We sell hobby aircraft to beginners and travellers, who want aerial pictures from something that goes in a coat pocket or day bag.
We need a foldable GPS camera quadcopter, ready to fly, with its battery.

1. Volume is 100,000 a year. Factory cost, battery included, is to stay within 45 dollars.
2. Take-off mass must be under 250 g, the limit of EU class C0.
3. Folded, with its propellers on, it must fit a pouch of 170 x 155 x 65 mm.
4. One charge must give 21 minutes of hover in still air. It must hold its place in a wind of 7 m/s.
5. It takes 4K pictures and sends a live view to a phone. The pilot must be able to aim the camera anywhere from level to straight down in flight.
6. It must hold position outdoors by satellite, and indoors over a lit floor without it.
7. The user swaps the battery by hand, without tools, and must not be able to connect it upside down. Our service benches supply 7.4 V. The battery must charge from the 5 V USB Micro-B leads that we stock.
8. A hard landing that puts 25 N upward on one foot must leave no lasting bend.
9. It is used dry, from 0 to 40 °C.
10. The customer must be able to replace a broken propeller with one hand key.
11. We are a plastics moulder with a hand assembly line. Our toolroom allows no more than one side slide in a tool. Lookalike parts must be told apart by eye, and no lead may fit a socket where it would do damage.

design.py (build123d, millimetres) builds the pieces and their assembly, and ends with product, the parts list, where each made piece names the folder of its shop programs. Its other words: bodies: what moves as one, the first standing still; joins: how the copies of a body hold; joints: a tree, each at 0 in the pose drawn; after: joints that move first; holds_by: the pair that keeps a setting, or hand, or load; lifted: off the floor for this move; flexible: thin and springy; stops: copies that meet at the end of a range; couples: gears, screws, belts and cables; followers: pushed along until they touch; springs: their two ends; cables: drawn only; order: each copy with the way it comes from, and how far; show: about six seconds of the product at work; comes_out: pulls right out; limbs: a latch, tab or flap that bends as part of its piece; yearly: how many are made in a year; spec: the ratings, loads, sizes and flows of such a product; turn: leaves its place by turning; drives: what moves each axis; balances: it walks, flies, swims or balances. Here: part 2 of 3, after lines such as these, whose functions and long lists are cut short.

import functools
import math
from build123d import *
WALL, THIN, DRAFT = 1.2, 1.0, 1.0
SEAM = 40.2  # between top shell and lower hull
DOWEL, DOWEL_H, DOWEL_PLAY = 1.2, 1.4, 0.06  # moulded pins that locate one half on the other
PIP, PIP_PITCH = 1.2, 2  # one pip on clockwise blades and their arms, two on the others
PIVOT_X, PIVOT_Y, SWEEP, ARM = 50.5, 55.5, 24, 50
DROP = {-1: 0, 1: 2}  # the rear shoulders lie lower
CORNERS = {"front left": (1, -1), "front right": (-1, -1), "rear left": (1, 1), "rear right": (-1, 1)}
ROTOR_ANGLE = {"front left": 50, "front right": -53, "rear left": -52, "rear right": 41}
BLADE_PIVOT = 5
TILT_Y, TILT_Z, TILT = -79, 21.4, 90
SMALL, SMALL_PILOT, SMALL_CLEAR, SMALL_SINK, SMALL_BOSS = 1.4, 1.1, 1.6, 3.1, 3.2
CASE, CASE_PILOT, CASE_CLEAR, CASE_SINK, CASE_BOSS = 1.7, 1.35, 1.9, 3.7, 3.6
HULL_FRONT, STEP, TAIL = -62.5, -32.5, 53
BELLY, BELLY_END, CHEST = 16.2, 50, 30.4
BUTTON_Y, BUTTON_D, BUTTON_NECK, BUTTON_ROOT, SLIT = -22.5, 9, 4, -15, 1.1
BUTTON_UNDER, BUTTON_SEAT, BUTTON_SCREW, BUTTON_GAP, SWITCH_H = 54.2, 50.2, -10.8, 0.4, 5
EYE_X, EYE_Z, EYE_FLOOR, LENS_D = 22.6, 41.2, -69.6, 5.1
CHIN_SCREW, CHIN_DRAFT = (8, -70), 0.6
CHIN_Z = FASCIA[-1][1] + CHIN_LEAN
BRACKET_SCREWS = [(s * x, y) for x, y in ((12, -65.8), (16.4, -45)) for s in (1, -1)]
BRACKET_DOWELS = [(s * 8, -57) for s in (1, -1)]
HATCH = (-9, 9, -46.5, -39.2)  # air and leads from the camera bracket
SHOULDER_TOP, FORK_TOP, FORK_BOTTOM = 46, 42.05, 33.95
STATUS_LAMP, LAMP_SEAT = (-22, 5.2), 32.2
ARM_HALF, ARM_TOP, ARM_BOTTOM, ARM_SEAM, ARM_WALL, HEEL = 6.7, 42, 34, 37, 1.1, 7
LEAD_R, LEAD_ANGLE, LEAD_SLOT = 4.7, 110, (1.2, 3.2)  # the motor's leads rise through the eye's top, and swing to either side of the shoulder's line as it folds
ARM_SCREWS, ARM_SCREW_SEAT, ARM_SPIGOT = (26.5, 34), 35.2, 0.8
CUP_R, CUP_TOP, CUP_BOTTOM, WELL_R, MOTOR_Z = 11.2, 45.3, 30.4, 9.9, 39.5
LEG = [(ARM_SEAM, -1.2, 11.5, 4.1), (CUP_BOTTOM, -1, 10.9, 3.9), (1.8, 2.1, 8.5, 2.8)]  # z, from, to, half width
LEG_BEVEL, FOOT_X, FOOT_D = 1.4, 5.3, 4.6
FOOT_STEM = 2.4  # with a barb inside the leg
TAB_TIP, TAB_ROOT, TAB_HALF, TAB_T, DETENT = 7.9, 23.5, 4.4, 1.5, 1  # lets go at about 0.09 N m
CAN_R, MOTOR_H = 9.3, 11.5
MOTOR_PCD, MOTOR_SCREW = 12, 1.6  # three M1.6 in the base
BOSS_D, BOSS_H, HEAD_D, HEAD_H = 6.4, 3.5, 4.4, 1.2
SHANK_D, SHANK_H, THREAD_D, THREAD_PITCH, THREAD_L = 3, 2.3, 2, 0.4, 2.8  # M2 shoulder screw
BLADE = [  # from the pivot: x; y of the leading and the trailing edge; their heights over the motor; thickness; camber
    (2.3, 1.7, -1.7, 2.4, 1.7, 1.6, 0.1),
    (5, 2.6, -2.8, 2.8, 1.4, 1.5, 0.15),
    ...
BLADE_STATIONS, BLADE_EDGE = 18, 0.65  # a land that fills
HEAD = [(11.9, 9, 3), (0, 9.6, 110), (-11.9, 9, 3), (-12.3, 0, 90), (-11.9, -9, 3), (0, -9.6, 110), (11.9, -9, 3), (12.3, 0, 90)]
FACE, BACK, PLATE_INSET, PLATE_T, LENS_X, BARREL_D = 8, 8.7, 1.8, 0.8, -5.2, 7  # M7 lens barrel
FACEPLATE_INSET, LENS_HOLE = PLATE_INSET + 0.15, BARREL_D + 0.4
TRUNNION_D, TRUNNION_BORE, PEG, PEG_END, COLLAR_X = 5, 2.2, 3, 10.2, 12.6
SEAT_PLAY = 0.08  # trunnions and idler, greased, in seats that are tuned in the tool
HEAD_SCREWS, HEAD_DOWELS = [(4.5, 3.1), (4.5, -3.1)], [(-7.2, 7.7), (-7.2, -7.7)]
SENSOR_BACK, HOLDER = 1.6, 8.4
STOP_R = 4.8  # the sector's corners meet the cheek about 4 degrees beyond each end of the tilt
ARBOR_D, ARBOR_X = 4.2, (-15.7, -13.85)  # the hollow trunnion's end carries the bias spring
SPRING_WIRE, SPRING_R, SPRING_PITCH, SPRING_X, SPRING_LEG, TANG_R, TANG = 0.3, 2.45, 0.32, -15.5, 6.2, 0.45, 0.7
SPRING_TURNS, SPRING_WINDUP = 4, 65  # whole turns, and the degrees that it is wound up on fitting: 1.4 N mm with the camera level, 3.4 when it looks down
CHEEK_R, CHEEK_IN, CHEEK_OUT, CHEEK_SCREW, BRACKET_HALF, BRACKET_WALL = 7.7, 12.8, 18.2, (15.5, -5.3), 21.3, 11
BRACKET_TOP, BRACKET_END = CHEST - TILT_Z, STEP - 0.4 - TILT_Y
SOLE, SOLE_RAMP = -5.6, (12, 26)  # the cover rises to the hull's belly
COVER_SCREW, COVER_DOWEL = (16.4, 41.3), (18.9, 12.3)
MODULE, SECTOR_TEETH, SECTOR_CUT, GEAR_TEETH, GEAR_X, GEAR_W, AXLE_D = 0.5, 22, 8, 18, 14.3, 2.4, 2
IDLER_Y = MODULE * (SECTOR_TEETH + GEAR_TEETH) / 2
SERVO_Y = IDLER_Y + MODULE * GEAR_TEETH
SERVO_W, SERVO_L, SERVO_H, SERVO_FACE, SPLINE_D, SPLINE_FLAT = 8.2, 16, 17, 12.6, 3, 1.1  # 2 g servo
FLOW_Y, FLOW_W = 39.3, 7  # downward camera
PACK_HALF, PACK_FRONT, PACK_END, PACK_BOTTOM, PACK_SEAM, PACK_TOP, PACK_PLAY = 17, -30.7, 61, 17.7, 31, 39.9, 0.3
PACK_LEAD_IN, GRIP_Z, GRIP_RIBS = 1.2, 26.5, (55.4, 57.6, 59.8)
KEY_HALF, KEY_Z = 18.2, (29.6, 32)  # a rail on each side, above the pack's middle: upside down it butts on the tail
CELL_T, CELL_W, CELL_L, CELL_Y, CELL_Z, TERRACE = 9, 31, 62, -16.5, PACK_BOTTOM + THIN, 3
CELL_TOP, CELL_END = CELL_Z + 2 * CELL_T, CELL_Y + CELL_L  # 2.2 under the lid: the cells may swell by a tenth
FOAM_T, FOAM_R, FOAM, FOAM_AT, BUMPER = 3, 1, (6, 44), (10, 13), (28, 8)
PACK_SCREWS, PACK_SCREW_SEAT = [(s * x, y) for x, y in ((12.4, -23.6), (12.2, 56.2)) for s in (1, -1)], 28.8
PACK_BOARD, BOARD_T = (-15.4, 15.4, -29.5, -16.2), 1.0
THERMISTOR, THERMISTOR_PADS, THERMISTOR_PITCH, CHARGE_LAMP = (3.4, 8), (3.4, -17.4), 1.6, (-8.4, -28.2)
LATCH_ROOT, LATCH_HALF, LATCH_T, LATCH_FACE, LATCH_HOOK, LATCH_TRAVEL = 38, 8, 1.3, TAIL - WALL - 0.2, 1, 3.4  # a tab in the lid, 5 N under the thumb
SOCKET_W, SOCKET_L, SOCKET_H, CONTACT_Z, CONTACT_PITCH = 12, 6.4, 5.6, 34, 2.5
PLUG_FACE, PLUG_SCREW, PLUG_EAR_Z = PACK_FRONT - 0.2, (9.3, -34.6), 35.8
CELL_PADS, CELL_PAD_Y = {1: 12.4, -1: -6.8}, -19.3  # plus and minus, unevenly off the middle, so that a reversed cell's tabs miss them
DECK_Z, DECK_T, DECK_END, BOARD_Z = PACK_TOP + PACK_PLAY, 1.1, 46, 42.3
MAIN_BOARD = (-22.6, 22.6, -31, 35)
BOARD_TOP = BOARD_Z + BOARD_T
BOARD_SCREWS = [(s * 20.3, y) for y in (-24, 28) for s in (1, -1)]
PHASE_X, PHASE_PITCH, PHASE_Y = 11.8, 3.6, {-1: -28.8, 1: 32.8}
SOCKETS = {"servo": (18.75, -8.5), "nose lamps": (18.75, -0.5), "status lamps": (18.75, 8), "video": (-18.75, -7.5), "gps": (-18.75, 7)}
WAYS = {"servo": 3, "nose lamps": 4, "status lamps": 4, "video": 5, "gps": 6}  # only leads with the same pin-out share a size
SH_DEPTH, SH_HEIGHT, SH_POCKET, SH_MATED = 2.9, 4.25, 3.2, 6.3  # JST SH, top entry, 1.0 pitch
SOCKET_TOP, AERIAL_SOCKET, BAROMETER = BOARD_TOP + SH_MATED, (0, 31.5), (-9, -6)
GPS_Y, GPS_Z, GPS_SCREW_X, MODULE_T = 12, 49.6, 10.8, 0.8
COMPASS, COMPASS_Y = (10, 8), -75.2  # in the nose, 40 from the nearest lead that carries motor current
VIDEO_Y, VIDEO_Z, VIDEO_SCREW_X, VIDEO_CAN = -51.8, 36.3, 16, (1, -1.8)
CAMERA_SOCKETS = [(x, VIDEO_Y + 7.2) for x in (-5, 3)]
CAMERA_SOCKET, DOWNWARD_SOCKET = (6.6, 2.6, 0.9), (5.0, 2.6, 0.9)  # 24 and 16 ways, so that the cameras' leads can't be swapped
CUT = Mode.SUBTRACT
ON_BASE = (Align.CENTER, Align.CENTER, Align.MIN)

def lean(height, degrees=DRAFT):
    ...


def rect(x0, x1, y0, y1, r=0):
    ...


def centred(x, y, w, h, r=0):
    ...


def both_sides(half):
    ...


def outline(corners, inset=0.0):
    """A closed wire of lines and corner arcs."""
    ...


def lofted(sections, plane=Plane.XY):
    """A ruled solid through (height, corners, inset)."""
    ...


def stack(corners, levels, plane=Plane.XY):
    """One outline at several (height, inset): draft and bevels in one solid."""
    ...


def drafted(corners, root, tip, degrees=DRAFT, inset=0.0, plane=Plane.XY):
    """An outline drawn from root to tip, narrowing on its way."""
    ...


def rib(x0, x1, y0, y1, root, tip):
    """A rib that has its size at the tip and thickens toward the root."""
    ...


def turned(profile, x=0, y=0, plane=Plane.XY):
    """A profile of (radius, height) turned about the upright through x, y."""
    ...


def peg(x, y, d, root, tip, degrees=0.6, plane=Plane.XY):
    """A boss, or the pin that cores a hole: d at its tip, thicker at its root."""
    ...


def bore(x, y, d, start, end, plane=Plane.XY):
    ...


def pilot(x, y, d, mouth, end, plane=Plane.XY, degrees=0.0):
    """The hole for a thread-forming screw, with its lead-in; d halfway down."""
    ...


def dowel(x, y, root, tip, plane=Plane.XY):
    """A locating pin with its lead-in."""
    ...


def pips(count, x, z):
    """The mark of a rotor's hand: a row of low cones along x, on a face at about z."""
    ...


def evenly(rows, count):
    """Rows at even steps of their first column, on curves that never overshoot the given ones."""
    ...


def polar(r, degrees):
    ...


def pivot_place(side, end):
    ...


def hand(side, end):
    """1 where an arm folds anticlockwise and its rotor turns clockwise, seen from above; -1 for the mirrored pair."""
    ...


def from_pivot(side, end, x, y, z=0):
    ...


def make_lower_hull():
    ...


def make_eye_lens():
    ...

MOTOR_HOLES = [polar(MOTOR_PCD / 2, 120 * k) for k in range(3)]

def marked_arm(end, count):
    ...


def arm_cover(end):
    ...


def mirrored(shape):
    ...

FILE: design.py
def make_rear_left_arm():
    return mirrored(marked_arm(1, 2))


def make_rear_right_arm():
    return marked_arm(1, 1)


def make_front_left_leg():
    return arm_cover(-1)


def make_front_right_leg():
    return mirrored(arm_cover(-1))


def make_rear_left_leg():
    return mirrored(arm_cover(1))


def make_rear_right_leg():
    return arm_cover(1)


def make_foot():
    sole, stem, barb = LEG[-1][0], FOOT_STEM / 2, LEG[-1][0] + 1.8 * ARM_WALL
    with BuildPart() as foot:
        with BuildSketch(Plane.XZ):
            Polygon((0, 0), (FOOT_D / 2 - 0.1, 0), (FOOT_D / 2, sole), (stem, sole), (stem, barb), (stem + 0.35, barb), (stem + 0.35, barb + 0.3), (stem - 0.3, barb + 1.5), (0, barb + 1.5), align=None)
        revolve(axis=Axis.Z)
        fillet(foot.faces().sort_by(Axis.Z)[0].edges(), 0.6)
    return foot.part


# Rotors

def blade_section(x, lead, trail, z_lead, z_trail, thick, camber):
    """A cambered section, thickest a little ahead of its middle, with a land at each edge."""
    def face(way):
        points = [(x, lead + (trail - lead) * t, z_lead + (z_trail - z_lead) * t + rise * camber + way * (BLADE_EDGE + rise * (thick - BLADE_EDGE)) / 2) for t, rise in ((0, 0), (0.45, 1), (1, 0))]
        return Edge.make_three_point_arc(*points)
    upper, lower = face(1), face(-1)
    return Wire([upper, Edge.make_line(upper @ 1, lower @ 1), lower.reversed(), Edge.make_line(lower @ 0, upper @ 0)])


def blade(count):
    x, _, _, z_lead, z_trail, thick, camber = BLADE[2]
    with BuildPart() as part:
        with Locations((0, 0, 0.05)):
            Cylinder(BOSS_D / 2, BOSS_H - 0.05, align=ON_BASE)
        chamfer(part.edges().filter_by(GeomType.CIRCLE), 0.3)
        add(Solid.make_loft([blade_section(*row) for row in evenly(BLADE, BLADE_STATIONS)]))
        add(pips(count, x - PIP_PITCH / 2, (z_lead + z_trail + thick) / 2 + camber))
        with Locations((0, 0, BOSS_H)):
            CounterBoreHole(SHANK_D / 2 + 0.1, HEAD_D / 2 + 0.1, BOSS_H - SHANK_H + 0.2)
    return part.part


def make_anticlockwise_blade():
    return blade(2)


def make_clockwise_blade():
    """One diagonal pair of rotors turns the other way, so that the torques cancel."""
    return mirrored(blade(1))


SCREW_KEY, SCREW_KEY_DEPTH = 1.5, 0.9


def blade_screw_profile(thread):
    top = SHANK_H + HEAD_H
    return [(0, -THREAD_L), (thread / 2 - 0.2, -THREAD_L), (thread / 2, -THREAD_L + 0.3), (thread / 2, 0), (SHANK_D / 2, 0), (SHANK_D / 2, SHANK_H),
            (HEAD_D / 2, SHANK_H), (HEAD_D / 2, top - 0.3), (HEAD_D / 2 - 0.3, top), (0, top)]


def make_blade_screw():
    with BuildPart() as screw:
        with BuildSketch(Plane.XZ):
            Polygon(*blade_screw_profile(THREAD_D), align=None)
        revolve(axis=Axis.Z)
        with BuildSketch(Plane.XY.offset(SHANK_H + HEAD_H)):
            RegularPolygon(SCREW_KEY / 2, 6, major_radius=False)
        extrude(amount=-SCREW_KEY_DEPTH, mode=CUT)
    return screw.part


MOTOR_BASE, MOTOR_TUBE, MOTOR_BEARINGS, COIL_Z = 2, 6.2, (0.9, 6.1), 3.1


def make_motor_base():
    tube, (low, high) = MOTOR_TUBE / 2, MOTOR_BEARINGS
    with BuildPart() as base:
        with BuildSketch(Plane.XZ):
            Polygon((2.5, 0), (7.8, 0), (7.8, MOTOR_BASE), (tube + 0.5, MOTOR_BASE), (tube + 0.5, 4.3), (tube, 4.3), (tube, high + 2.5), (2.5, high + 2.5), (2.5, high), (2.1, high), (2.1, low + 2.5), (2.5, low + 2.5), align=None)
        revolve(axis=Axis.Z)
        with BuildSketch():
            with Locations(*MOTOR_HOLES):
                Circle(MOTOR_SCREW / 2)
            with Locations((-7, 0)):
                Rectangle(5, 3.6)
        extrude(amount=MOTOR_BASE, mode=CUT)
    return base.part


def make_motor_stator():
    """Nine wound teeth, 15 across and 3 high."""
    with BuildPart() as stator:
        with BuildSketch(Plane.XY.offset(4.3)):
            Circle(7.5)
            Circle(6.95, mode=CUT)
            with PolarLocations(7.2, 9):
                Rectangle(1.5, 1.1, mode=CUT)
            with PolarLocations(5.4, 9, 20):
                Rectangle(3.4, 1.2)
            Circle(4.1)
            Circle(MOTOR_TUBE / 2, mode=CUT)
        extrude(amount=3)
        for k in range(9):
            with BuildSketch(Plane.YZ.rotated((0, 0, 20 + 40 * k)).offset(4.4)):
                with Locations((0, COIL_Z + 2.7)):
                    RectangleRounded(2.9, 5.4, 1.1)
            extrude(amount=2.3)
    return stator.part


def make_motor_bearing():
    """Ball bearing 2 x 5 x 2.5 with two shields."""
    with BuildPart() as bearing:
        with BuildSketch(Plane.XZ):
            Polygon((1, 0), (1.45, 0), (1.45, 0.2), (2.1, 0.2), (2.1, 0), (2.5, 0), (2.5, 2.5), (2.1, 2.5), (2.1, 2.3), (1.45, 2.3), (1.45, 2.5), (1, 2.5), align=None)
        revolve(axis=Axis.Z)
    return bearing.part


def make_motor_bell():
    """Can, twelve magnets, top with two tapped holes, shaft and clip."""
    under, (low, high) = MOTOR_H - THREAD_L, MOTOR_BEARINGS
    with BuildPart() as bell:
        with BuildSketch(Plane.XZ):
            Polygon((0, 0.15), (0.98, 0.15), (0.98, low - 0.45), (1.4, low - 0.45), (1.4, low - 0.05), (0.98, low - 0.05), (0.98, high + 2.52), (1.4, high + 2.52), (1.4, under),
                    (8.6, under), (8.6, COIL_Z), (CAN_R, COIL_Z), (CAN_R, MOTOR_H - 0.4), (CAN_R - 0.4, MOTOR_H), (0, MOTOR_H), align=None)
        revolve(axis=Axis.Z)
        with PolarLocations(8.2, 12):
            with Locations((0, 0, 5.8)):
                Box(1, 3.2, 4)
        with Locations((BLADE_PIVOT, 0, MOTOR_H), (-BLADE_PIVOT, 0, MOTOR_H)):
            CounterBoreHole(THREAD_D / 2, THREAD_D / 2 + 0.05, THREAD_PITCH + 0.1, THREAD_L + 0.1)
    return bell.part


# Camera head: its front half is drawn along -y from the tilt axis, its back half along +y

def head_front(inset=0.0):
    if inset:
        return drafted(HEAD, -inset, FACE - PLATE_T - 0.1 - inset, 2, inset, Plane.XZ)
    return stack(HEAD, [(0, 0), (FACE - 0.9, lean(FACE - 0.9, 2)), (FACE - 0.25, 0.45), (FACE, 0.9)], Plane.XZ)


def head_back(inset=0.0):
    return stack([(x, z, r + 1.4) for x, z, r in HEAD], [(inset, inset), (-3.6 + inset / 3, inset + lean(3.6, 2)), (-BACK + inset * 1.2, 3.4 + inset * 0.7)], Plane.XZ)


def head_hubs(way):
    """On one side of the head's seam: both collars, the hollow trunnion and the pillar round the sector's peg."""
    hubs = [*[bore(0, 0, 7, s * 11.5, s * COLLAR_X, Plane.YZ) for s in (1, -1)], bore(0, 0, TRUNNION_D, -COLLAR_X, ARBOR_X[1], Plane.YZ), bore(0, 0, ARBOR_D, *ARBOR_X, Plane.YZ)]
    pillar = drafted(rect(PEG_END, 12, -2.5, 2.5), 0, -way * BACK, -DRAFT, plane=Plane.XZ) & (head_back if way > 0 else head_front)(THIN / 2)
    return [pillar, *[hub & drafted(rect(-20, 20, 0, way * 5), -5, 5, 0) for hub in hubs]]


def head_bores():
    return [drafted(centred(0, 0, PEG + 0.04, PEG + 0.04), 8, COLLAR_X + 1, 0, plane=Plane.YZ), bore(0, 0, TRUNNION_BORE, -9.5, -CHEEK_OUT, Plane.YZ)]


def tang_slot():
    return drafted(rect(ARBOR_X[0] - 1, ARBOR_X[1] - 0.05, -SPRING_WIRE - 0.2, 1), 0, ARBOR_D, 0)


def make_camera_front():
    floor = FACE - PLATE_T - 0.1
    with BuildPart() as front:
        add(head_front())
        add(head_front(THIN), mode=CUT)
        add(drafted(HEAD, FACE + 1, floor, 0, PLATE_INSET, Plane.XZ), mode=CUT)
        add(bore(LENS_X, 0, BARREL_D + 0.15, 2, FACE, Plane.XZ), mode=CUT)
        add(head_hubs(-1))
        add(head_bores(), mode=CUT)
        # The slot for the spring's tang, two ribs that hold the sensor square, and bosses for dowels and screws
        add(tang_slot(), mode=CUT)
        add([drafted(centred(LENS_X, s * (HOLDER + THIN + 0.02) / 2, HOLDER - 1, THIN), floor - 0.5, floor - THIN - 2, 0.5, plane=Plane.XZ) for s in (1, -1)])
        add([peg(x, z, DOWEL + 1.9, floor - 0.5, 0, plane=Plane.XZ) & head_front(THIN / 2) for x, z in HEAD_DOWELS])
        add([pilot(x, z, DOWEL + DOWEL_PLAY, 0, 3.5, Plane.XZ) for x, z in HEAD_DOWELS], mode=CUT)
        add([peg(x, z, SMALL_BOSS, floor - 0.5, 0, plane=Plane.XZ) for x, z in HEAD_SCREWS])
        add([pilot(x, z, SMALL_PILOT, 0, 5.5, Plane.XZ) for x, z in HEAD_SCREWS], mode=CUT)
    return front.part


def head_sinks():
    return [peg(x, z, SMALL_SINK, -BACK - 1, -THIN, plane=Plane.XZ) for x, z in HEAD_SCREWS]


def make_camera_back():
    with BuildPart() as back:
        add(head_back())
        add(head_back(THIN), mode=CUT)
        add(head_hubs(1))
        add(head_bores(), mode=CUT)
        # Dowels beside the split trunnion, and screw wells
        add([peg(x, z, DOWEL + 1.9, -BACK + 0.5, 0, plane=Plane.XZ) & head_back(THIN / 2) for x, z in HEAD_DOWELS])
        add([dowel(x, z, 0, DOWEL_H, Plane.XZ) for x, z in HEAD_DOWELS])
        add([peg(x, z, SMALL_SINK + 1.9, -BACK + 0.5, 0, plane=Plane.XZ) & head_back(THIN / 2) for x, z in HEAD_SCREWS])
        add(head_sinks(), mode=CUT)
        add([bore(x, z, SMALL_CLEAR, -2, 1, Plane.XZ) for x, z in HEAD_SCREWS], mode=CUT)
    return back.part


def make_faceplate():
    with BuildPart() as plate:
        with BuildSketch():
            add(Face(outline(HEAD, FACEPLATE_INSET)))
            with Locations((LENS_X, 0)):
                Circle(LENS_HOLE / 2, mode=CUT)
        extrude(amount=PLATE_T)
    return plate.part


def make_front_camera():
    """Sensor board, holder and barrel, along +z from the board's back."""
    holder = FACE - PLATE_T - 0.1 - THIN - SENSOR_BACK
    with BuildPart() as camera:
        Box(10, 12, MODULE_T, align=ON_BASE)
        Box(HOLDER, HOLDER, holder, align=ON_BASE)
        Cylinder(BARREL_D / 2, FACE - SENSOR_BACK - 0.1, align=ON_BASE)
        with Locations((0, 0, FACE - SENSOR_BACK - 1.3)):
            Cylinder(2.9, 2, align=ON_BASE, mode=CUT)
    return camera.part


def make_camera_lens():
    with BuildPart() as lens:
        with BuildSketch(Plane.XZ):
            with BuildLine():
                Polyline((2.9, 0.4), (2.9, 0), (0, 0), (0, 1.2))
                TangentArc((0, 1.2), (2.9, 0.4), tangent=(1, 0))
            make_face()
        revolve(axis=Axis.Z)
    return lens.part


TANG_ANGLE = math.degrees(math.acos((TANG_R - SPRING_WIRE / 2) / (SPRING_R - TANG_R)))  # the last part turn, which brings the tang against the head's seam


def make_bias_spring():
    """It turns the head toward level all through the tilt, so that teeth and journals always bear on one side."""
    height = SPRING_PITCH * (SPRING_TURNS + TANG_ANGLE / 360)
    centre = Vector(*polar(SPRING_R - TANG_R, TANG_ANGLE), height)
    with BuildPart() as spring:
        with BuildLine() as wire:
            coil = Helix(SPRING_PITCH, height, SPRING_R)
            leg = Line(coil @ 0 - (coil % 0) * SPRING_LEG, coil @ 0)
            bend = TangentArc(coil @ 1, centre - Vector(TANG_R, 0), tangent=coil % 1)
            Line(bend @ 1, bend @ 1 + (bend % 1) * TANG)
        with BuildSketch(Plane(leg @ 0, z_dir=leg % 0)):
            Circle(SPRING_WIRE / 2)
        sweep(path=wire.wire())
    return spring.part


# Camera bracket and belly cover, which meet in the plane of the tilt axis

def bracket_body(way, inset=0.0):
    """The half above (1) or below (-1) the tilt axis, or the room inset within it."""
    plan = both_sides([(CHEEK_IN, BRACKET_WALL), (CHEEK_IN, -10), (CHEEK_OUT, -10), (CHEEK_OUT, CHEEK_R + 0.1), (19.8, CHEEK_R + 0.7), (BRACKET_HALF, 17), (BRACKET_HALF, BRACKET_END, 2)])
    if inset:
        front = CHEEK_SCREW[1] + SMALL_SINK / 2 - 0.1
        plan = both_sides([(CHEEK_IN, BRACKET_WALL), (CHEEK_IN, front), (CHEEK_OUT, front), (CHEEK_OUT, IDLER_Y + 2), (BRACKET_HALF - 0.4, IDLER_Y + 4), (BRACKET_HALF, 17), (BRACKET_HALF, BRACKET_END, 2)])
    rise = (BRACKET_TOP - CHEEK_R) / BRACKET_WALL
    side = [(-CHEEK_R, CHEEK_R * (math.hypot(1, rise) - rise), CHEEK_R), (-CHEEK_R, -CHEEK_R, CHEEK_R), (SOLE_RAMP[0], -CHEEK_R), (SOLE_RAMP[1], SOLE), (BRACKET_END + 2, SOLE), (BRACKET_END + 2, BRACKET_TOP),
            ((BRACKET_TOP - CHEEK_R * math.hypot(1, rise)) / rise, BRACKET_TOP)]
    return drafted(plan, -way * inset, way * 10, DRAFT, inset) & stack(side, [(-25, inset), (25, inset)], Plane.YZ)


def bracket_seats():
    """Half-round seats for the trunnions, the caps and the idler's axle."""
    return [*[bore(0, 0, TRUNNION_D + SEAT_PLAY, s * (CHEEK_IN - 0.02), s * (CHEEK_IN + 2), Plane.YZ) for s in (1, -1)],
            *[bore(0, 0, TRUNNION_D + 0.05, s * (CHEEK_OUT - 2), s * (CHEEK_OUT + 0.02), Plane.YZ) for s in (1, -1)],
            bore(IDLER_Y, 0, AXLE_D + SEAT_PLAY, CHEEK_IN - 0.2, CHEEK_OUT + 0.4, Plane.YZ)]


def cheek_sinks():
    return [peg(s * CHEEK_SCREW[0], CHEEK_SCREW[1], SMALL_SINK - 0.1, CHEEK_R + 1, WALL) for s in (1, -1)]


def bracket_pilots():
    return [pilot(x, y - TILT_Y, SMALL_PILOT, BRACKET_TOP, BRACKET_TOP - 4.5) for x, y in BRACKET_SCREWS]


SERVO_BOX = (SERVO_FACE - SERVO_H, SERVO_FACE, SERVO_Y - SERVO_W / 2, SERVO_Y - SERVO_W / 2 + SERVO_L)
SERVO_RIBS = (-1, 7)


def make_camera_bracket():
    ceiling = BRACKET_TOP - THIN / 2
    with BuildPart() as bracket:
        add(bracket_body(1))
        add(bracket_body(1, THIN), mode=CUT)
        add([*bracket_seats(), *cheek_sinks()], mode=CUT)
        add([bore(s * CHEEK_SCREW[0], CHEEK_SCREW[1], SMALL_CLEAR, -1, 2) for s in (1, -1)], mode=CUT)
        # Dowels into the cover and the hull, bosses, the ribs that hold the servo down and in mesh, and the hatch
        add([dowel(s * COVER_DOWEL[0], COVER_DOWEL[1], 0, -DOWEL_H) for s in (1, -1)])
        add([dowel(x, y - TILT_Y, BRACKET_TOP, BRACKET_TOP + DOWEL_H) for x, y in BRACKET_DOWELS])
        keeper = lambda back: rect(SERVO_BOX[0] - 1.1, SERVO_BOX[0] - back, SERVO_Y - 2, SERVO_Y + 8)
        add(lofted([(0.5, keeper(0.5), 0), (1.5, keeper(0.1), -0.02), (ceiling, keeper(0.1), -0.1)]))
        add([peg(x, y - TILT_Y, SMALL_BOSS - 0.1, ceiling, BRACKET_TOP - 5.5) for x, y in BRACKET_SCREWS])
        add(bracket_pilots(), mode=CUT)
        add([peg(s * COVER_SCREW[0], COVER_SCREW[1], SMALL_BOSS, ceiling, 0) for s in (1, -1)])
        add([pilot(s * COVER_SCREW[0], COVER_SCREW[1], SMALL_PILOT, 0, 6) for s in (1, -1)], mode=CUT)
        add([rib(x - 0.45, x + 0.45, *SERVO_BOX[2:], ceiling, SERVO_W / 2) for x in SERVO_RIBS])
        add(drafted(rect(*HATCH[:2], HATCH[2] - TILT_Y, HATCH[3] - TILT_Y, 1.5), BRACKET_TOP - 2, BRACKET_TOP + 1, 0), mode=CUT)
    return bracket.part


def belly_sinks():
    return [peg(s * COVER_SCREW[0], COVER_SCREW[1], SMALL_SINK, -CHEEK_R - 1, -THIN) for s in (1, -1)]


def cheek_pilots():
    """For the screws in the cheeks and the bracket's dowels."""
    return [pilot(s * x, y, d, 0, -depth) for (x, y), d, depth in ((CHEEK_SCREW, SMALL_PILOT, 4.6), (COVER_DOWEL, DOWEL + DOWEL_PLAY, 3)) for s in (1, -1)]


def make_belly_cover():
    deep, floor, within, (_, x1, y0, y1) = -CHEEK_R, SOLE + THIN / 2, bracket_body(-1, THIN / 2), SERVO_BOX
    with BuildPart() as cover:
        add(bracket_body(-1))
        add([drafted(centred(s * CHEEK_SCREW[0], CHEEK_SCREW[1] + 0.4, 4.5, 4.6, 0.6), 0, -5.8) for s in (1, -1)])
        add(bracket_body(-1, THIN), mode=CUT)
        add(bracket_seats(), mode=CUT)
        add(cheek_pilots(), mode=CUT)
        # The grooved rib for the spring's leg, servo cradle, screw wells, the downward camera's pocket and window, and vents
        apex = SPRING_R + SPRING_WIRE / 2 * math.sqrt(2)
        groove = [(-CHEEK_OUT + 0.5, apex - 0.6), (SPRING_X - 0.6, apex - 0.6), (SPRING_X, apex), (SPRING_X + 0.6, apex - 0.6), (-CHEEK_IN - 0.5, apex - 0.6)]
        add(drafted([*groove, (-CHEEK_IN - 0.5, apex + 0.7), (-CHEEK_OUT + 0.5, apex + 0.7)], deep + THIN / 2, -4, 0.6))
        for x in SERVO_RIBS:
            add(rib(x - 0.45, x + 0.45, y0 - 1.5, y1 + 1.5, deep, -0.5) & within)
            add(drafted(rect(x - 1, x + 1, y0 - 0.03, y1 + 0.03), -SERVO_W / 2, 0, -0.6), mode=CUT)
        add(rib(x1 + 0.1, x1 + 1, y1 - 6, y1 - 1, deep, -0.5) & within)
        add(rib(GEAR_X + GEAR_W + 0.35, GEAR_X + GEAR_W + 1.25, SERVO_Y - 2, SERVO_Y + 2, deep, 0) & within)  # keeps the pinion on
        add([peg(s * COVER_SCREW[0], COVER_SCREW[1], SMALL_SINK + 1.9, floor, 0) for s in (1, -1)])
        add(belly_sinks(), mode=CUT)
        add([bore(s * COVER_SCREW[0], COVER_SCREW[1], SMALL_CLEAR, -2, 1) for s in (1, -1)], mode=CUT)
        add([rib(s * (FLOW_W / 2 + 0.6) - 0.45, s * (FLOW_W / 2 + 0.6) + 0.45, FLOW_Y - 3, FLOW_Y + 3, floor, floor + 3) for s in (1, -1)])
        add(bore(0, FLOW_Y, 4.2, -CHEEK_R - 1, floor + 1), mode=CUT)
        add([drafted(centred(s * x, FLOW_Y - 1, 1.2, 8, 0.5), -CHEEK_R - 1, floor + 1, 0) for s in (1, -1) for x in (6.6, 9, 11.4)], mode=CUT)
    return cover.part


def make_cheek_cap():
    spigot = TRUNNION_D / 2 - 0.02
    with BuildPart() as cap:
        with BuildSketch(Plane.XZ):
            Polygon((0, 1.2), (1.5, 1.2), (1.55, -0.9), (spigot, -0.9), (spigot, 0), (CHEEK_R - 0.2, 0), (CHEEK_R - 0.25, 0.7), (CHEEK_R - 0.7, 1.1), (5.7, 1.1), (5.6, 2.0), (5.2, 2.4),
                    (4.6, 2.4), (4.2, 2.0), (3.8, 2.3), (0, 2.4), align=None)
        revolve(axis=Axis.Z)
    return cap.part


def gear_face(teeth, cut=None, first=0.0):
    """Involute teeth of 20 degrees with 0.08 of backlash; a sector has only cut of them, from the angle first."""
    pitch = MODULE * teeth / 2
    base, tip, root = pitch * math.cos(math.radians(20)), pitch + MODULE, pitch - 1.25 * MODULE
    involute = lambda r: math.degrees(math.sqrt((r / base) ** 2 - 1) - math.acos(base / r))
    half = lambda r: 90 / teeth - math.degrees(0.02 / pitch) + involute(pitch) - involute(max(r, base))
    edges, middles = [], [first + 360 * k / teeth for k in range(cut or teeth)]
    for k, a in enumerate(middles):
        up, down = ([polar(r, a + way * half(r)) for r in (root, base, pitch + 0.1, tip)] for way in (-1, 1))
        edges += [Edge.make_line(*up[:2]), Edge.make_three_point_arc(*up[1:]), Edge.make_line(up[3], down[3]), Edge.make_three_point_arc(*down[:0:-1]), Edge.make_line(down[1], down[0])]
        if not cut or k < cut - 1:
            edges.append(Edge.make_line(down[0], polar(root, a + 360 / teeth - half(root))))
    if cut:
        edges += [Edge.make_line(edges[-1] @ 1, (0, 0)), Edge.make_line((0, 0), edges[0] @ 0)]
    return Face(Wire(edges))


def timing_marks(teeth, *sides):
    """Dimples that stand in one line when the camera is level and the servo at the start of its travel."""
    return [peg(side * (MODULE * teeth / 2 - 1.4), 0, 0.7, GEAR_W + 0.1, GEAR_W - 0.3, 15) for side in sides]


def sector_hollow():
    return peg(0, 0, 2.4, GEAR_W + 1, -0.6)

def make_tilt_sector():
    """Its teeth face the idler through the whole tilt, the corners of its web are the head's stops, and the square peg turns the head."""
    pitch, hub, journal, peg_end = 360 / SECTOR_TEETH, TRUNNION_D / 2, GEAR_X - COLLAR_X, GEAR_X - PEG_END
    with BuildPart() as sector:
        with BuildSketch():
            add(Face(outline([(-hub, hub, hub), (-hub, -2 * STOP_R), (2 * STOP_R, -2 * STOP_R), (2 * STOP_R, hub)])))
            Circle(STOP_R, mode=Mode.INTERSECT)
            add(gear_face(SECTOR_TEETH, SECTOR_CUT, -(SECTOR_CUT - 2) * pitch - pitch / 2))
        extrude(amount=GEAR_W)
        with BuildSketch():
            Circle(hub)
        extrude(amount=-journal)
        add(stack(centred(0, 0, PEG, PEG), [(-journal, 0), (-peg_end + 0.4, 0), (-peg_end, 0.3)]))
        add([sector_hollow(), *timing_marks(SECTOR_TEETH, 1)], mode=CUT)
    return sector.part


def make_tilt_idler():
    """With its axle, which lies in half-round seats in the cheek."""
    low, high, r = CHEEK_IN + 0.1 - GEAR_X, CHEEK_OUT + 0.2 - GEAR_X, AXLE_D / 2
    with BuildPart() as idler:
        with BuildSketch():
            add(gear_face(GEAR_TEETH))
        extrude(amount=GEAR_W)
        add(turned([(0, low), (r - 0.2, low), (r, low + 0.2), (r, -0.35), (1.8, -0.35), (1.8, GEAR_W + 0.35), (r, GEAR_W + 0.35), (r, high - 0.2), (r - 0.2, high), (0, high)]))
        add(timing_marks(GEAR_TEETH, 1, -1), mode=CUT)
    return idler.part


def spline_face(more=0.0):
    return Face(Wire.make_circle(SPLINE_D / 2 + more)) & Face(outline(rect(-2, 2, -2, SPLINE_FLAT + more)))


def make_tilt_pinion():
    """Pressed on the servo's flatted output."""
    with BuildPart() as pinion:
        with BuildSketch():
            add(gear_face(GEAR_TEETH, first=180 / GEAR_TEETH))
        extrude(amount=GEAR_W)
        with BuildSketch():
            Circle(2.6)
        extrude(amount=SERVO_FACE + 0.3 - GEAR_X)
        extrude(spline_face(-0.045), amount=5, both=True, mode=CUT)
        add(timing_marks(GEAR_TEETH, -1), mode=CUT)
    return pinion.part


def make_servo_case():
    """Along -z from the face that carries the output; the earless kind that lies in a cradle."""
    with BuildPart() as case:
        with BuildSketch():
            with Locations(((SERVO_L - SERVO_W) / 2, 0)):
                RectangleRounded(SERVO_L, SERVO_W, 0.6)
        extrude(amount=-SERVO_H)
        Hole(SPLINE_D / 2 + 0.05, 3)
    return case.part


def make_servo_output():
    with BuildPart() as output:
        with Locations((0, 0, -2.95)):
            Cylinder(SPLINE_D / 2, 3.25, align=ON_BASE)
        extrude(spline_face(), amount=GEAR_X + GEAR_W - SERVO_FACE - 0.2, dir=(0, 0, 1))
    return output.part


def make_flow_camera():
    with BuildPart() as camera:
        Box(FLOW_W, FLOW_W, 4, align=ON_BASE)
        with Locations((0, 0, -0.8)):
            Cylinder(2, 1, align=ON_BASE)
    return camera.part


# Battery

PACK_PLAN = rect(-PACK_HALF, PACK_HALF, PACK_FRONT, PACK_END, 2)


def pack_body(way, inset=0.0):
    """The lid (1) or the tray (-1), or the room inset within it."""
    if way > 0:
        return stack(PACK_PLAN, [(PACK_SEAM - inset, inset), (PACK_TOP - 0.5 - inset * 0.6, inset + 0.09), (PACK_TOP - inset, inset * 0.6 + 0.55)])
    side = [(PACK_FRONT - 3, PACK_TOP), (PACK_FRONT - 3, PACK_BOTTOM + PACK_LEAD_IN + 3), (PACK_FRONT + PACK_LEAD_IN, PACK_BOTTOM), (BELLY_END + 0.4, PACK_BOTTOM),
            (TAIL - 0.4, GRIP_Z), (PACK_END + 3, GRIP_Z), (PACK_END + 3, PACK_TOP)]
    return drafted(PACK_PLAN, PACK_SEAM + inset, BELLY, 0.6, inset) & stack(side, [(-20, inset), (20, inset)], Plane.YZ)


def pack_sinks():
    return [peg(x, y, CASE_SINK - 0.1, PACK_BOTTOM - 1, PACK_SCREW_SEAT) for x, y in PACK_SCREWS]


def usb_notch():
    """For a USB Micro-B plug."""
    return drafted(rect(-4.3, 4.3, PACK_FRONT - 1, PACK_FRONT + 2), PACK_SEAM - BOARD_T - 3.2, PACK_SEAM + 1, -1)


def lid_notches():
    """For the blade socket and the charge lamp in front, and under the latch's tip behind."""
    notch = lambda x, half, y, top: drafted(rect(x - half, x + half, y - 2, y + 2), top, PACK_SEAM - 1, -1)
    return [notch(0, SOCKET_W / 2 + 0.15, PACK_FRONT, PACK_SEAM + SOCKET_H + 0.1), notch(CHARGE_LAMP[0], 0.8, PACK_FRONT, PACK_SEAM + 1.4), notch(0, LATCH_HALF + THIN, PACK_END, PACK_TOP - LATCH_T)]


def latch_slits():
    return [drafted(rect(s * LATCH_HALF, s * (LATCH_HALF + THIN), LATCH_ROOT, PACK_END + 1), PACK_TOP - LATCH_T - 0.1, PACK_TOP + 1, 0) for s in (1, -1)]


def grip_ribs(face, way):
    return [drafted(centred(0, y, 2 * LATCH_HALF - 2, 1.2, 0.5), face - way * 0.1, face + way * 0.6, 15) for y in GRIP_RIBS]


def cell_stop(root, tip, gussets):
    """A wall across the pack, before the end of a cell's body, with gussets that stand forward."""
    face = CELL_Y + TERRACE - 0.2
    return [rib(-PACK_HALF + 0.6, PACK_HALF - 0.6, face - THIN, face, root, tip), *[rib(x - THIN / 2, x + THIN / 2, face - length, face - 0.4, root, tip) for x, length in gussets]]


def make_battery_tray():
    floor, (key_low, key_high), front_screws = PACK_BOTTOM + THIN, KEY_Z, PACK_SCREWS[:2]
    with BuildPart() as tray:
        add(pack_body(-1))
        add(pack_body(-1, THIN), mode=CUT)
        add(usb_notch(), mode=CUT)
        add([peg(x, y, CASE_SINK + 1.8, floor - 0.5, PACK_SEAM - BOARD_T) for x, y in front_screws])
        add([peg(x, y, CASE_SINK + 1.8, GRIP_Z + 0.5, PACK_SEAM) for x, y in PACK_SCREWS[2:]])
        add([rib(x, math.copysign(PACK_HALF - 0.5, x), y - 1.6, y + 1.6, floor - 0.5, PACK_SEAM - BOARD_T) for x, y in front_screws])
        add(cell_stop(floor - 0.5, CELL_Z + CELL_T / 2 - 0.6, [*[(x, 8) for x, _ in front_screws], (4.2, 5), (-4.2, 5)]))
        add(pack_sinks(), mode=CUT)
        add([bore(x, y, CASE_CLEAR, PACK_SCREW_SEAT - 1, PACK_SEAM + 1) for x, y in PACK_SCREWS], mode=CUT)
        # The wall behind the cells keeps the latch off them, and the tongue under its tip ends its travel
        add(rib(-PACK_HALF + 0.7, PACK_HALF - 0.7, CELL_END + 0.3, CELL_END + 1.35, floor - 0.5, PACK_SEAM))
        add(rib(-LATCH_HALF - 4, LATCH_HALF + 4, CELL_END + 0.37, CELL_END + 1.28, PACK_SEAM, CELL_TOP + 0.9))
        add(drafted(rect(-LATCH_HALF - THIN + 0.1, LATCH_HALF + THIN - 0.1, PACK_END - THIN, PACK_END), PACK_SEAM, PACK_TOP - LATCH_T - LATCH_TRAVEL, 0.6))
        # The key rails, whose upper edges take the lid between them, and ribs for the finger
        for s in (1, -1):
            key = [(s * x, z) for x, z in ((PACK_HALF - 0.5, key_low), (KEY_HALF, key_low), (KEY_HALF, key_high), (PACK_HALF + 0.35, key_high), (PACK_HALF + 0.05, key_high - 0.4), (PACK_HALF + 0.05, PACK_SEAM), (PACK_HALF - 0.5, PACK_SEAM))]
            add(drafted(key, -PACK_FRONT - 2.2, -TAIL, 0, plane=Plane.XZ))
        add(grip_ribs(GRIP_Z, -1))
    return tray.part


def make_battery_lid():
    """Its latch hooks behind the top shell's tail: the thumb presses it down, a finger lies under the tray, and the pinch draws the pack out."""
    ceiling, catch = PACK_TOP - 0.5, SEAM + LATCH_HOOK
    with BuildPart() as lid:
        add(pack_body(1))
        add(pack_body(1, THIN), mode=CUT)
        add(drafted(rect(-LATCH_HALF, LATCH_HALF, LATCH_ROOT - 2, PACK_END - 0.5), ceiling, PACK_TOP - LATCH_T, 0))
        add([*lid_notches(), *latch_slits()], mode=CUT)
        hook = [(LATCH_FACE - 4.4, PACK_TOP - 0.05), (LATCH_FACE - 1.2, catch), (LATCH_FACE, catch), (LATCH_FACE, PACK_TOP - 0.05)]
        add([drafted(hook, s * 3.5, s * 6.5, 0, plane=Plane.YZ) for s in (1, -1)])
        add(grip_ribs(PACK_TOP, 1))
        add(cell_stop(ceiling, CELL_TOP - 2.5, [*[(x, 8.6) for x, _ in PACK_SCREWS[:2]], (6.5, 5), (-4.2, 5)]))
        add(drafted(centred(THERMISTOR[0], CELL_Y + TERRACE - 0.6, 3, 3), PACK_SEAM, CELL_TOP + 1.2), mode=CUT)  # for the thermistor's leads
        add([peg(x, y, CASE_BOSS, ceiling, PACK_SEAM, DRAFT) for x, y in PACK_SCREWS])
        add([pilot(x, y, CASE_PILOT, PACK_SEAM, PACK_TOP - 1.1, degrees=0.7) for x, y in PACK_SCREWS], mode=CUT)
    return lid.part


def make_cell():
    """From its sealed end, where the tabs leave."""
    with BuildPart() as cell:
        with Locations((0, (CELL_L + TERRACE) / 2, 0)):
            Box(CELL_W, CELL_L - TERRACE, CELL_T, align=ON_BASE)
        fillet(cell.edges().filter_by(Axis.Y), 1.5)
        with Locations((0, TERRACE / 2, CELL_T / 2)):
            Box(CELL_W - 2, TERRACE, 0.6)
    return cell.part


def foam_strip(size):
    with BuildPart() as strip:
        with BuildSketch():
            RectangleRounded(*size, FOAM_R)
        extrude(amount=FOAM_T)
    return strip.part


def make_cell_pad():
    """Soft open-cell foam that keeps the cells down and gives way as they swell."""
    return foam_strip(FOAM)


def make_cell_bumper():
    """Between the cells' ends and the board's edge."""
    return foam_strip(BUMPER)


def make_thermistor():
    """A film with its bead, taped on the upper cell."""
    with BuildPart() as thermistor:
        with BuildSketch():
            RectangleRounded(3.6, 18, 1)
        extrude(amount=0.2)
        with Locations((0, 6.5, 0)):
            Cylinder(1, 0.5, align=ON_BASE)
    return thermistor.part


def bare_board(edges, holes):
    with BuildPart() as board:
        with BuildSketch():
            add(Face(outline(rect(*edges, 1.5))))
            with Locations(*holes):
                Circle(CASE_CLEAR / 2, mode=CUT)
        extrude(amount=BOARD_T)
    return board.part


def make_battery_board():
    return bare_board(PACK_BOARD, PACK_SCREWS[:2])


def make_battery_socket():
    """Four slots for blades 0.6 x 2.4; from the middle of its mouth's lower edge."""
    with BuildPart() as socket:
        Box(SOCKET_W, SOCKET_L, SOCKET_H, align=(Align.CENTER, Align.MIN, Align.MIN))
        with Locations((0, 0, CONTACT_Z - PACK_SEAM)):
            with GridLocations(CONTACT_PITCH, 1, 4, 1):
                Box(0.66, 10, 3, mode=CUT)
    return socket.part


def make_battery_plug():
    """Four blades and two ears; from the middle of its face's lower edge."""
    floor = CHEST + WALL
    with BuildPart() as plug:
        Box(14, 6.6, PLUG_EAR_Z + THIN - floor, align=(Align.CENTER, Align.MAX, Align.MIN))
        with BuildSketch(Plane.XY.offset(PLUG_EAR_Z - floor)):
            with Locations((0, PLUG_SCREW[1] - PLUG_FACE)):
                SlotCenterToCenter(2 * PLUG_SCREW[0], 4)
                with GridLocations(2 * PLUG_SCREW[0], 1, 2, 1):
                    Circle(SMALL_CLEAR / 2, mode=CUT)
        extrude(amount=THIN)
        with Locations((0, 2, CONTACT_Z - floor)):
            with GridLocations(CONTACT_PITCH, 1, 4, 1):
                Box(0.6, 4.6, 2.4)
    return plug.part


# Electronics

def make_board_deck():
    """The battery bay's roof, which carries the main board."""
    with BuildPart() as deck:
        with BuildSketch(Plane.XY.offset(DECK_Z)):
            add(Face(outline(rect(-PACK_HALF, PACK_HALF, PACK_FRONT + 0.7, DECK_END, 2))))
            for x, y in BOARD_SCREWS[::2]:
                with Locations((0, y)):
                    SlotCenterToCenter(2 * x, 4.6)
            with Locations((0, 2)):
                with GridLocations(14, 22, 2, 2):
                    RectangleRounded(10, 18, 2, mode=CUT)
        extrude(amount=DECK_T)
        add([peg(x, y, 4, DECK_Z + DECK_T, BOARD_Z) for x, y in BOARD_SCREWS])
        add(peg(0, BUTTON_Y, 2, DECK_Z + DECK_T, BOARD_Z))  # under the power switch
        add([bore(x, y, CASE_CLEAR, DECK_Z - 1, BOARD_Z + 1) for x, y in BOARD_SCREWS], mode=CUT)
    return deck.part


def make_main_board():
    return bare_board(MAIN_BOARD, BOARD_SCREWS)


def make_switch_body():
    with BuildPart() as body:
        Box(6, 6, 3.5, align=ON_BASE)
        with GridLocations(7.4, 4.5, 2, 2):
            Box(1.6, 0.7, 0.3, align=ON_BASE)
        with Locations((0, 0, 3.5)):
            Hole(1.85, 1.3)
    return body.part


def make_switch_button():
    with BuildPart() as button:
        with Locations((0, 0, 2.7)):
            Cylinder(1.75, 2.3, align=ON_BASE)
        chamfer(button.faces().sort_by(Axis.Z)[-1].edges(), 0.15)
    return button.part


def lead_tongue(ways):
    """The keyed section that a plug and its socket share."""
    return Face(outline(centred(0, 0, 1.8, ways + 1))) - Face(outline(centred(0.9, 0, 0.8, ways - 1)))


def lead_socket(ways):
    with BuildPart() as socket:
        Box(SH_DEPTH, ways + 2, SH_HEIGHT, align=ON_BASE)
        extrude(Pos(0, 0, SH_HEIGHT) * lead_tongue(ways), amount=SH_POCKET, dir=(0, 0, -1), mode=CUT)
    return socket.part


def lead_plug(ways):
    with BuildPart() as plug:
        with Locations((0, 0, SH_HEIGHT)):
            Box(2.4, ways + 3, SH_MATED - SH_HEIGHT, align=ON_BASE)
        extrude(Pos(0, 0, SH_HEIGHT) * lead_tongue(ways), amount=SH_POCKET - 0.1, dir=(0, 0, -1))
    return plug.part


def make_servo_socket():
    return lead_socket(WAYS["servo"])


def make_servo_plug():
    return lead_plug(WAYS["servo"])


def make_lead_socket():
    return lead_socket(WAYS["nose lamps"])


def make_lead_plug():
    return lead_plug(WAYS["nose lamps"])


def make_video_socket():
    return lead_socket(WAYS["video"])


def make_video_plug():
    return lead_plug(WAYS["video"])


def make_gps_socket():
    return lead_socket(WAYS["gps"])


def make_gps_plug():
    return lead_plug(WAYS["gps"])


HOOD, HOOD_H, BAROMETER_FOAM, BAROMETER_FOAM_T = 5.5, 3.1, 3.2, 1.5


def hood_pocket():
    return drafted(centred(0, 0, HOOD, HOOD, 1), -0.5, HOOD_H, inset=THIN)


def make_barometer_hood():
    """It keeps draughts and light off the barometer, which breathes through its hole and the foam under it."""
    with BuildPart() as hood:
        add(drafted(centred(0, 0, HOOD, HOOD, 1), 0, HOOD_H + THIN))
        add([hood_pocket(), bore(0, 0, 1, 0, HOOD_H + 2)], mode=CUT)
    return hood.part


def make_barometer_foam():
    with BuildPart() as foam:
        with BuildSketch():
            RectangleRounded(BAROMETER_FOAM, BAROMETER_FOAM, 0.5)
        extrude(amount=BAROMETER_FOAM_T)
    return foam.part


def make_gps_module():
    """Its board's top on z = 0; the receiver's can and the sockets for the main board and the compass hang below."""
    with BuildPart() as module:
        with BuildSketch():
            RectangleRounded(26, 22, 1.5)
            with GridLocations(2 * GPS_SCREW_X, 1, 2, 1):
                Circle(SMALL_CLEAR / 2, mode=CUT)
        extrude(amount=-MODULE_T)
        for x, y, w, l, h in (0, 0, 10, 10, 2), (8.5, -8, 6, 4, 1.8), (-9, -7, 7, 4, 1.8):
            with Locations((x, y, -MODULE_T - h)):
                Box(w, l, h, align=ON_BASE)
    return module.part


def make_gps_patch():
    with BuildPart() as patch:
        with BuildSketch():
            RectangleRounded(15, 15, 1.5)
        extrude(amount=2)
        with Locations((1, 0, 2)):
            Cylinder(1, 0.3, align=ON_BASE)
    return patch.part


def make_compass():
    with BuildPart() as compass:
        with BuildSketch():
            RectangleRounded(*COMPASS, 0.5)
        extrude(amount=MODULE_T)
        with Locations((0, -1.5, MODULE_T)):
            Box(3, 3, 0.9, align=ON_BASE)
    return compass.part


def make_video_module():
    """Its board's underside on z = 0; the can and all sockets stand on top."""
    with BuildPart() as module:
        with BuildSketch():
            RectangleRounded(37, 18, 1.5)
            with GridLocations(2 * VIDEO_SCREW_X, 1, 2, 1):
                Circle(SMALL_CLEAR / 2, mode=CUT)
        extrude(amount=MODULE_T)
        for x, y, w, l, h in (*VIDEO_CAN, 18, 13, 1.4), (-12.5, 6, 6, 4, 2.6), (13, 6, 2.6, 2.6, 1.2):
            with Locations((x, y, MODULE_T)):
                Box(w, l, h, align=ON_BASE)
    return module.part


def fine_tongue(w, l, h):
    """A ring, round a bar in the socket's middle that keeps out a plug with another number of ways."""
    return drafted(centred(0, 0, w - 1.2, l - 1.2), 0.3, h, 0).cut(drafted(centred(0, 0, w - 2.2, l - 2.2), 0.2, h + 0.1, 0))


def fine_socket(size):
    with BuildPart() as socket:
        Box(*size, align=ON_BASE)
        add(fine_tongue(*size), mode=CUT)
    return socket.part


def fine_plug(size):
    """On the stiffened end of a camera's lead; it is pressed in from above."""
    w, l, h = size
    with BuildPart() as plug:
        with Locations((0, 0.2, h)):
            Box(w + 0.4, l + 0.8, 0.6, align=ON_BASE)
        add(fine_tongue(*size))
    return plug.part


def make_camera_socket():
    return fine_socket(CAMERA_SOCKET)


def make_camera_plug():
    return fine_plug(CAMERA_SOCKET)


def make_downward_socket():
    return fine_socket(DOWNWARD_SOCKET)


def make_downward_plug():
    return fine_plug(DOWNWARD_SOCKET)


def make_heat_spreader():
    with BuildPart() as spreader:
        Box(18, 13, 0.6, align=ON_BASE)
        with GridLocations(2.9, 1, 7, 1):
            Box(0.6, 13, 3, align=ON_BASE)
    return spreader.part


def make_aerial():
    with BuildPart() as aerial:
        with BuildSketch():
            RectangleRounded(15, 6, 1)
        extrude(amount=0.3)
    return aerial.part


def make_led():
    with BuildPart() as led:
        Cylinder(1.9, 1, align=ON_BASE)
        Cylinder(1.5, 5.15, align=ON_BASE)
        fillet(led.faces().sort_by(Axis.Z)[-1].edges(), 1.45)
        with GridLocations(2.5, 1, 2, 1):
            Box(0.5, 0.5, 4, align=(Align.CENTER, Align.CENTER, Align.MAX))
    return led.part


def pan_screw(d, length, head, high, tip, point):
    with BuildPart() as screw:
        with BuildSketch(Plane.XZ):
            Polygon((0, -length), (tip / 2, -length), (d / 2, point - length), (d / 2, 0), (head / 2, 0), (head / 2, 0.55 * high), (0.34 * head, high), (0, high), align=None)
        revolve(axis=Axis.Z)
        with BuildSketch(Plane.XY.offset(high)):
            Rectangle(head / 2, 0.35)
            Rectangle(0.35, head / 2)
        extrude(amount=-high / 2, mode=CUT)
    return screw.part


def make_small_screw():
    return pan_screw(SMALL, 5, 2.7, 1.16, 0.3, 1.1)


def make_case_screw():
    return pan_screw(CASE, 6, 3.2, 1.4, 0.3, 1.35)


def make_long_screw():
    return pan_screw(CASE, 8, 3.2, 1.4, 0.3, 1.35)


def make_motor_screw():
    return pan_screw(MOTOR_SCREW, 3, 3.2, 1.3, 1.2, 0.2)


def make_leg_screw():
    return pan_screw(MOTOR_SCREW, 4, 3.2, 1.3, 1.2, 0.2)


# Places

UP = Rot(180, 0, 0)  # a screw driven from below
TILT_AXIS = Pos(0, TILT_Y, TILT_Z)
FORWARD, SIDEWAYS = TILT_AXIS * Plane.XZ.location, TILT_AXIS * Plane.YZ.location
BOTH = (1, -1)
PIVOTS = {name: pivot_place(*corner) for name, corner in CORNERS.items()}
MOTORS = {name: place * Pos(ARM, 0, MOTOR_Z) for name, place in PIVOTS.items()}
BELLS = {name: Location(place.position, ROTOR_ANGLE[name]) for name, place in MOTORS.items()}
BLADES = {name: [place * Rot(0, 0, turn) * Pos(BLADE_PIVOT, 0, MOTOR_H) for turn in (0, 180)] for name, place in BELLS.items()}
CLOCKWISE = [name for name, corner in CORNERS.items() if hand(*corner) > 0]
ANTICLOCKWISE = [name for name in CORNERS if name not in CLOCKWISE]
EYES = [Plane.XZ.location * Pos(s * EYE_X, EYE_Z, -EYE_FLOOR - THIN) for s in BOTH]
LAMPS = [*[place * Pos(0, 0, -THIN - 1) for place in EYES], *[Pos(from_pivot(s, 1, *STATUS_LAMP, LAMP_SEAT + 1)) * UP for s in BOTH]]
SMALL_SCREWS = {
    **{name: [PIVOTS[name] * Pos(x, 0, ARM_SCREW_SEAT - DROP[end]) * UP for x in ARM_SCREWS] for name, (_, end) in CORNERS.items()},
    "head": [FORWARD * Pos(x, z, -THIN) * UP for x, z in HEAD_SCREWS],
    "cheeks": [TILT_AXIS * Pos(s * CHEEK_SCREW[0], CHEEK_SCREW[1], WALL) for s in BOTH],
    "belly cover": [TILT_AXIS * Pos(s * COVER_SCREW[0], COVER_SCREW[1], -THIN) * UP for s in BOTH],
    "bracket": [Pos(x, y, CHEST + WALL) for x, y in BRACKET_SCREWS],
    "plug": [Pos(s * PLUG_SCREW[0], PLUG_SCREW[1], PLUG_EAR_Z + THIN) for s in BOTH],
    "video": [Pos(s * VIDEO_SCREW_X, VIDEO_Y, VIDEO_Z + MODULE_T) for s in BOTH],
    "gps": [Pos(s * GPS_SCREW_X, GPS_Y, GPS_Z - MODULE_T) * UP for s in BOTH],
    "button": [Pos(0, BUTTON_SCREW, BUTTON_SEAT - WALL) * UP],
    "fascia": [Pos(s * CHIN_SCREW[0], CHIN_SCREW[1], CHIN_Z) * UP for s in BOTH],
}
CONNECTOR_KINDS = {"Servo": WAYS["servo"], "Lead": WAYS["nose lamps"], "Video": WAYS["video"], "GPS": WAYS["gps"]}
CONNECTORS = {kind: [Pos(*SOCKETS[use], BOARD_TOP) for use in SOCKETS if WAYS[use] == ways] for kind, ways in CONNECTOR_KINDS.items()}
LONG_SCREWS = {"board": [Pos(x, y, BOARD_TOP) for x, y in BOARD_SCREWS], "battery": [Pos(x, y, PACK_SCREW_SEAT) * UP for x, y in PACK_SCREWS]}


def copies(piece, *numbers):
    return [f"{piece}-{n}" for n in numbers]


def screws(use):
    """The names of the screws that serve one use."""
    piece, places = ("Small screw", SMALL_SCREWS) if use in SMALL_SCREWS else ("Long screw", LONG_SCREWS)
    return [f"{piece}-{k + 1}" for k, own in enumerate(u for u, group in places.items() for _ in group) if own == use]


def blade_name(name, k):
    kind, group = ("Clockwise", CLOCKWISE) if name in CLOCKWISE else ("Anticlockwise", ANTICLOCKWISE)
    return f"{kind} blade-{2 * group.index(name) + k}"


def along_arm(name, off=0):
    """How far a rotor turns until its blades' pivots stand off degrees from the line of the arm."""
    side, end = CORNERS[name]
    return round(((ROTOR_ANGLE[name] - side * end * SWEEP) * hand(side, end) + off) % 180)


# Cables

def cable(d, finish, *runs):
    """runs: (body, points). The way at each point is that of the arc through it and its neighbours."""
    stops = [(body, Vector(point)) for body, points in runs for point in points]
    chords = [b[1] - a[1] for a, b in zip(stops, stops[1:])]
    ways = [(u / u.length ** 2 + v / v.length ** 2).normalized() for u, v in zip(chords, chords[1:])]
    mirror_in = lambda way, chord: chord.normalized() * (2 * way.dot(chord.normalized())) - way
    ways = [mirror_in(ways[0], chords[0]), *ways, mirror_in(ways[-1], chords[-1])]
    return {"d": d, "finish": finish, "through": [[body, [round(v, 2) for v in point], [round(v, 3) for v in way]] for (body, point), way in zip(stops, ways)]}


def phase_wire(name, k):
    """Down through the cup's floor, along the arm, round the sleeve, up through the eye's top, and in a slack bow through the shoulder to its pad."""
    side, end = CORNERS[name]
    at = lambda x, y, z: from_pivot(side, end, x, y, z - DROP[end])
    lane, run, level, rise, over = 3.1 + 0.82 * k, ARM_SEAM + 0.55, ARM_SEAM - 0.1 - 0.85 * k, LEAD_ANGLE + 11 * k, SHOULDER_TOP - WALL - 0.9
    in_arm = [from_pivot(side, end, *point) for point in ((ARM - 6.6, k, MOTOR_Z + COIL_Z), (ARM - 7, k, MOTOR_Z + 0.8), (ARM - 9.8, 0.4 + k, run - 0.1), (ARM_SCREWS[1] + 1.5, lane - 0.3, run), (TAB_ROOT + 0.5, lane, run))]
    in_arm += [at(14, lane, run - 0.1), at(7, lane + 0.4 - 0.35 * k, level + 0.3 + 0.4 * k), at(*polar(LEAD_R + 0.3, 62), level), at(*polar(LEAD_R, rise - 29), level + 0.2),
               at(*polar(LEAD_R, rise), level + 3), at(*polar(LEAD_R, rise), ARM_TOP - 0.3)]
    in_shoulder = [at(-9.5, 2 - k, over), at(-14, 1.4 - k, over - 1.8), at(-18.5, 1.2 - k, 38.8), at(-24, 1 - k, 38.6 + end)]
    pad = PHASE_X + k * PHASE_PITCH
    to_pad = [(side * (20.5 + k), -40 + k * 0.6, 41), (side * (pad + 1.8 - k), -34.5, 44.4)] if end < 0 else [(side * (21.5 + k * 0.5), 42 + k * 0.9, 41.4), (side * (pad + 3 - k), 38.2, 44.8)]
    return cable(0.8, ("red", "black", "yellow")[k] + " rubber", (f"{name} arm", in_arm), ("hull", [*in_shoulder, *to_pad, (side * pad, PHASE_Y[end], BOARD_TOP + 0.4)]))


def into_socket(socket, pin=0.0):
    """The last two points of a lead whose plug stands in a socket of the main board."""
    x, y = SOCKETS[socket]
    return [(x - math.copysign(2.6, x), y + pin, SOCKET_TOP + 2), (x, y + pin, SOCKET_TOP)]


def lamp_wire(lamp, pole):
    side, pin = BOTH[lamp % 2], (lamp % 2 * 2 - 1) + pole / 2
    x, y, z = LAMPS[lamp].position
    if lamp < 2:
        lane = 10 + pin * 0.7
        way = [(x + 1.25 * pole, y + 4, z), (x - side + pole * 0.6, y + 10, z + 1.2), (lane + side * 4 - 6 * (side < 0), -40, 47.5), (lane, -24, 49.5), (lane + 0.5, -7 + pin, 50)]
    else:
        way = [(x + 1.25 * pole, y, z + 4), (x - side * 2 + pole * 0.6, y - 1.5 + pole * 0.4, z + 6.6), (side * 22.4, 37.5 + pole * 0.4, 42.4), (side * 17, 31 + pole * 0.4, 47.5), (14 + pin * 0.6 - 8 * (side < 0), 25, 47.2), (14.9 + pin * 0.3, 16 + pin * 0.4, 47.2)]
    return cable(0.5, ("red" if pole > 0 else "black") + " rubber", ("hull", [*way, *into_socket("nose lamps" if lamp < 2 else "status lamps", pin)]))


def harness(socket, colours, pitch, way):
    """One wire to each pin of a socket that is in use, lying side by side at a pitch along x."""
    middle_wire, middle_pin = (len(colours) - 1) / 2, (WAYS[socket] - 1) / 2
    return [cable(0.5, f"{colour} rubber", ("hull", [*[(x + pitch * (k - middle_wire), y, z) for x, y, z in way], *into_socket(socket, k - middle_pin)])) for k, colour in enumerate(colours)]


def cell_tab(level, side):
    """From a cell's sealed end to its pad, below or above the battery board."""
    z, pad = CELL_Z + (level + 0.5) * CELL_T, PACK_SEAM + 0.1 if level else PACK_SEAM - BOARD_T - 0.1
    x = CELL_PADS[side]
    bow = [(x, CELL_Y - 1.4, z - 0.3)] if level else [(x, CELL_Y - 1.3, z + 1.2), (x, CELL_Y - 1, pad - 2.4)]
    return cable(0.2, "nickel", ("battery", [(x, CELL_Y, z), *bow, (x, CELL_PAD_Y, pad)]))


def thermistor_wire(side):
    (x, y), half = THERMISTOR_PADS, side * THERMISTOR_PITCH / 2
    return cable(0.4, "black rubber", ("battery", [(x + half, y, PACK_SEAM), (x + half, y, CELL_TOP - 2.6), (x + half, CELL_Y + TERRACE - 0.6, CELL_TOP + 0.5), (x + half, CELL_Y + TERRACE + 5, CELL_TOP + 0.5),
                                                   (THERMISTOR[0] + half, THERMISTOR[1] - 8.5, CELL_TOP + 0.35)]))


def into_video(k):
    """The last points of a camera's lead: up through the hatch and over the video module's rear edge to its plug."""
    x, y = CAMERA_SOCKETS[k]
    z = VIDEO_Z + MODULE_T + CAMERA_SOCKET[2] + 0.3
    return [(x, HATCH[3] - 1.6, CHEST), (x, HATCH[3] - 0.7, z - 2.7), (x, y + 1.9, z)]


if __name__ == "__main__":
    foot, blade_screw, eye_lens, cheek_cap, led, aerial, cell = make_foot(), make_blade_screw(), make_eye_lens(), make_cheek_cap(), make_led(), make_aerial(), make_cell()
    motor_base, motor_stator, motor_bearing, motor_bell = make_motor_base(), make_motor_stator(), make_motor_bearing(), make_motor_bell()
    clockwise_blade, anticlockwise_blade = make_clockwise_blade(), make_anticlockwise_blade()
    socket, plug, cell_pad = make_lead_socket(), make_lead_plug(), make_cell_pad()
    small_screw, case_screw, long_screw, motor_screw, leg_screw = make_small_screw(), make_case_screw(), make_long_screw(), make_motor_screw(), make_leg_screw()
    assembly = Compound(children=[
        Location() * make_lower_hull(),  # Lower hull-1
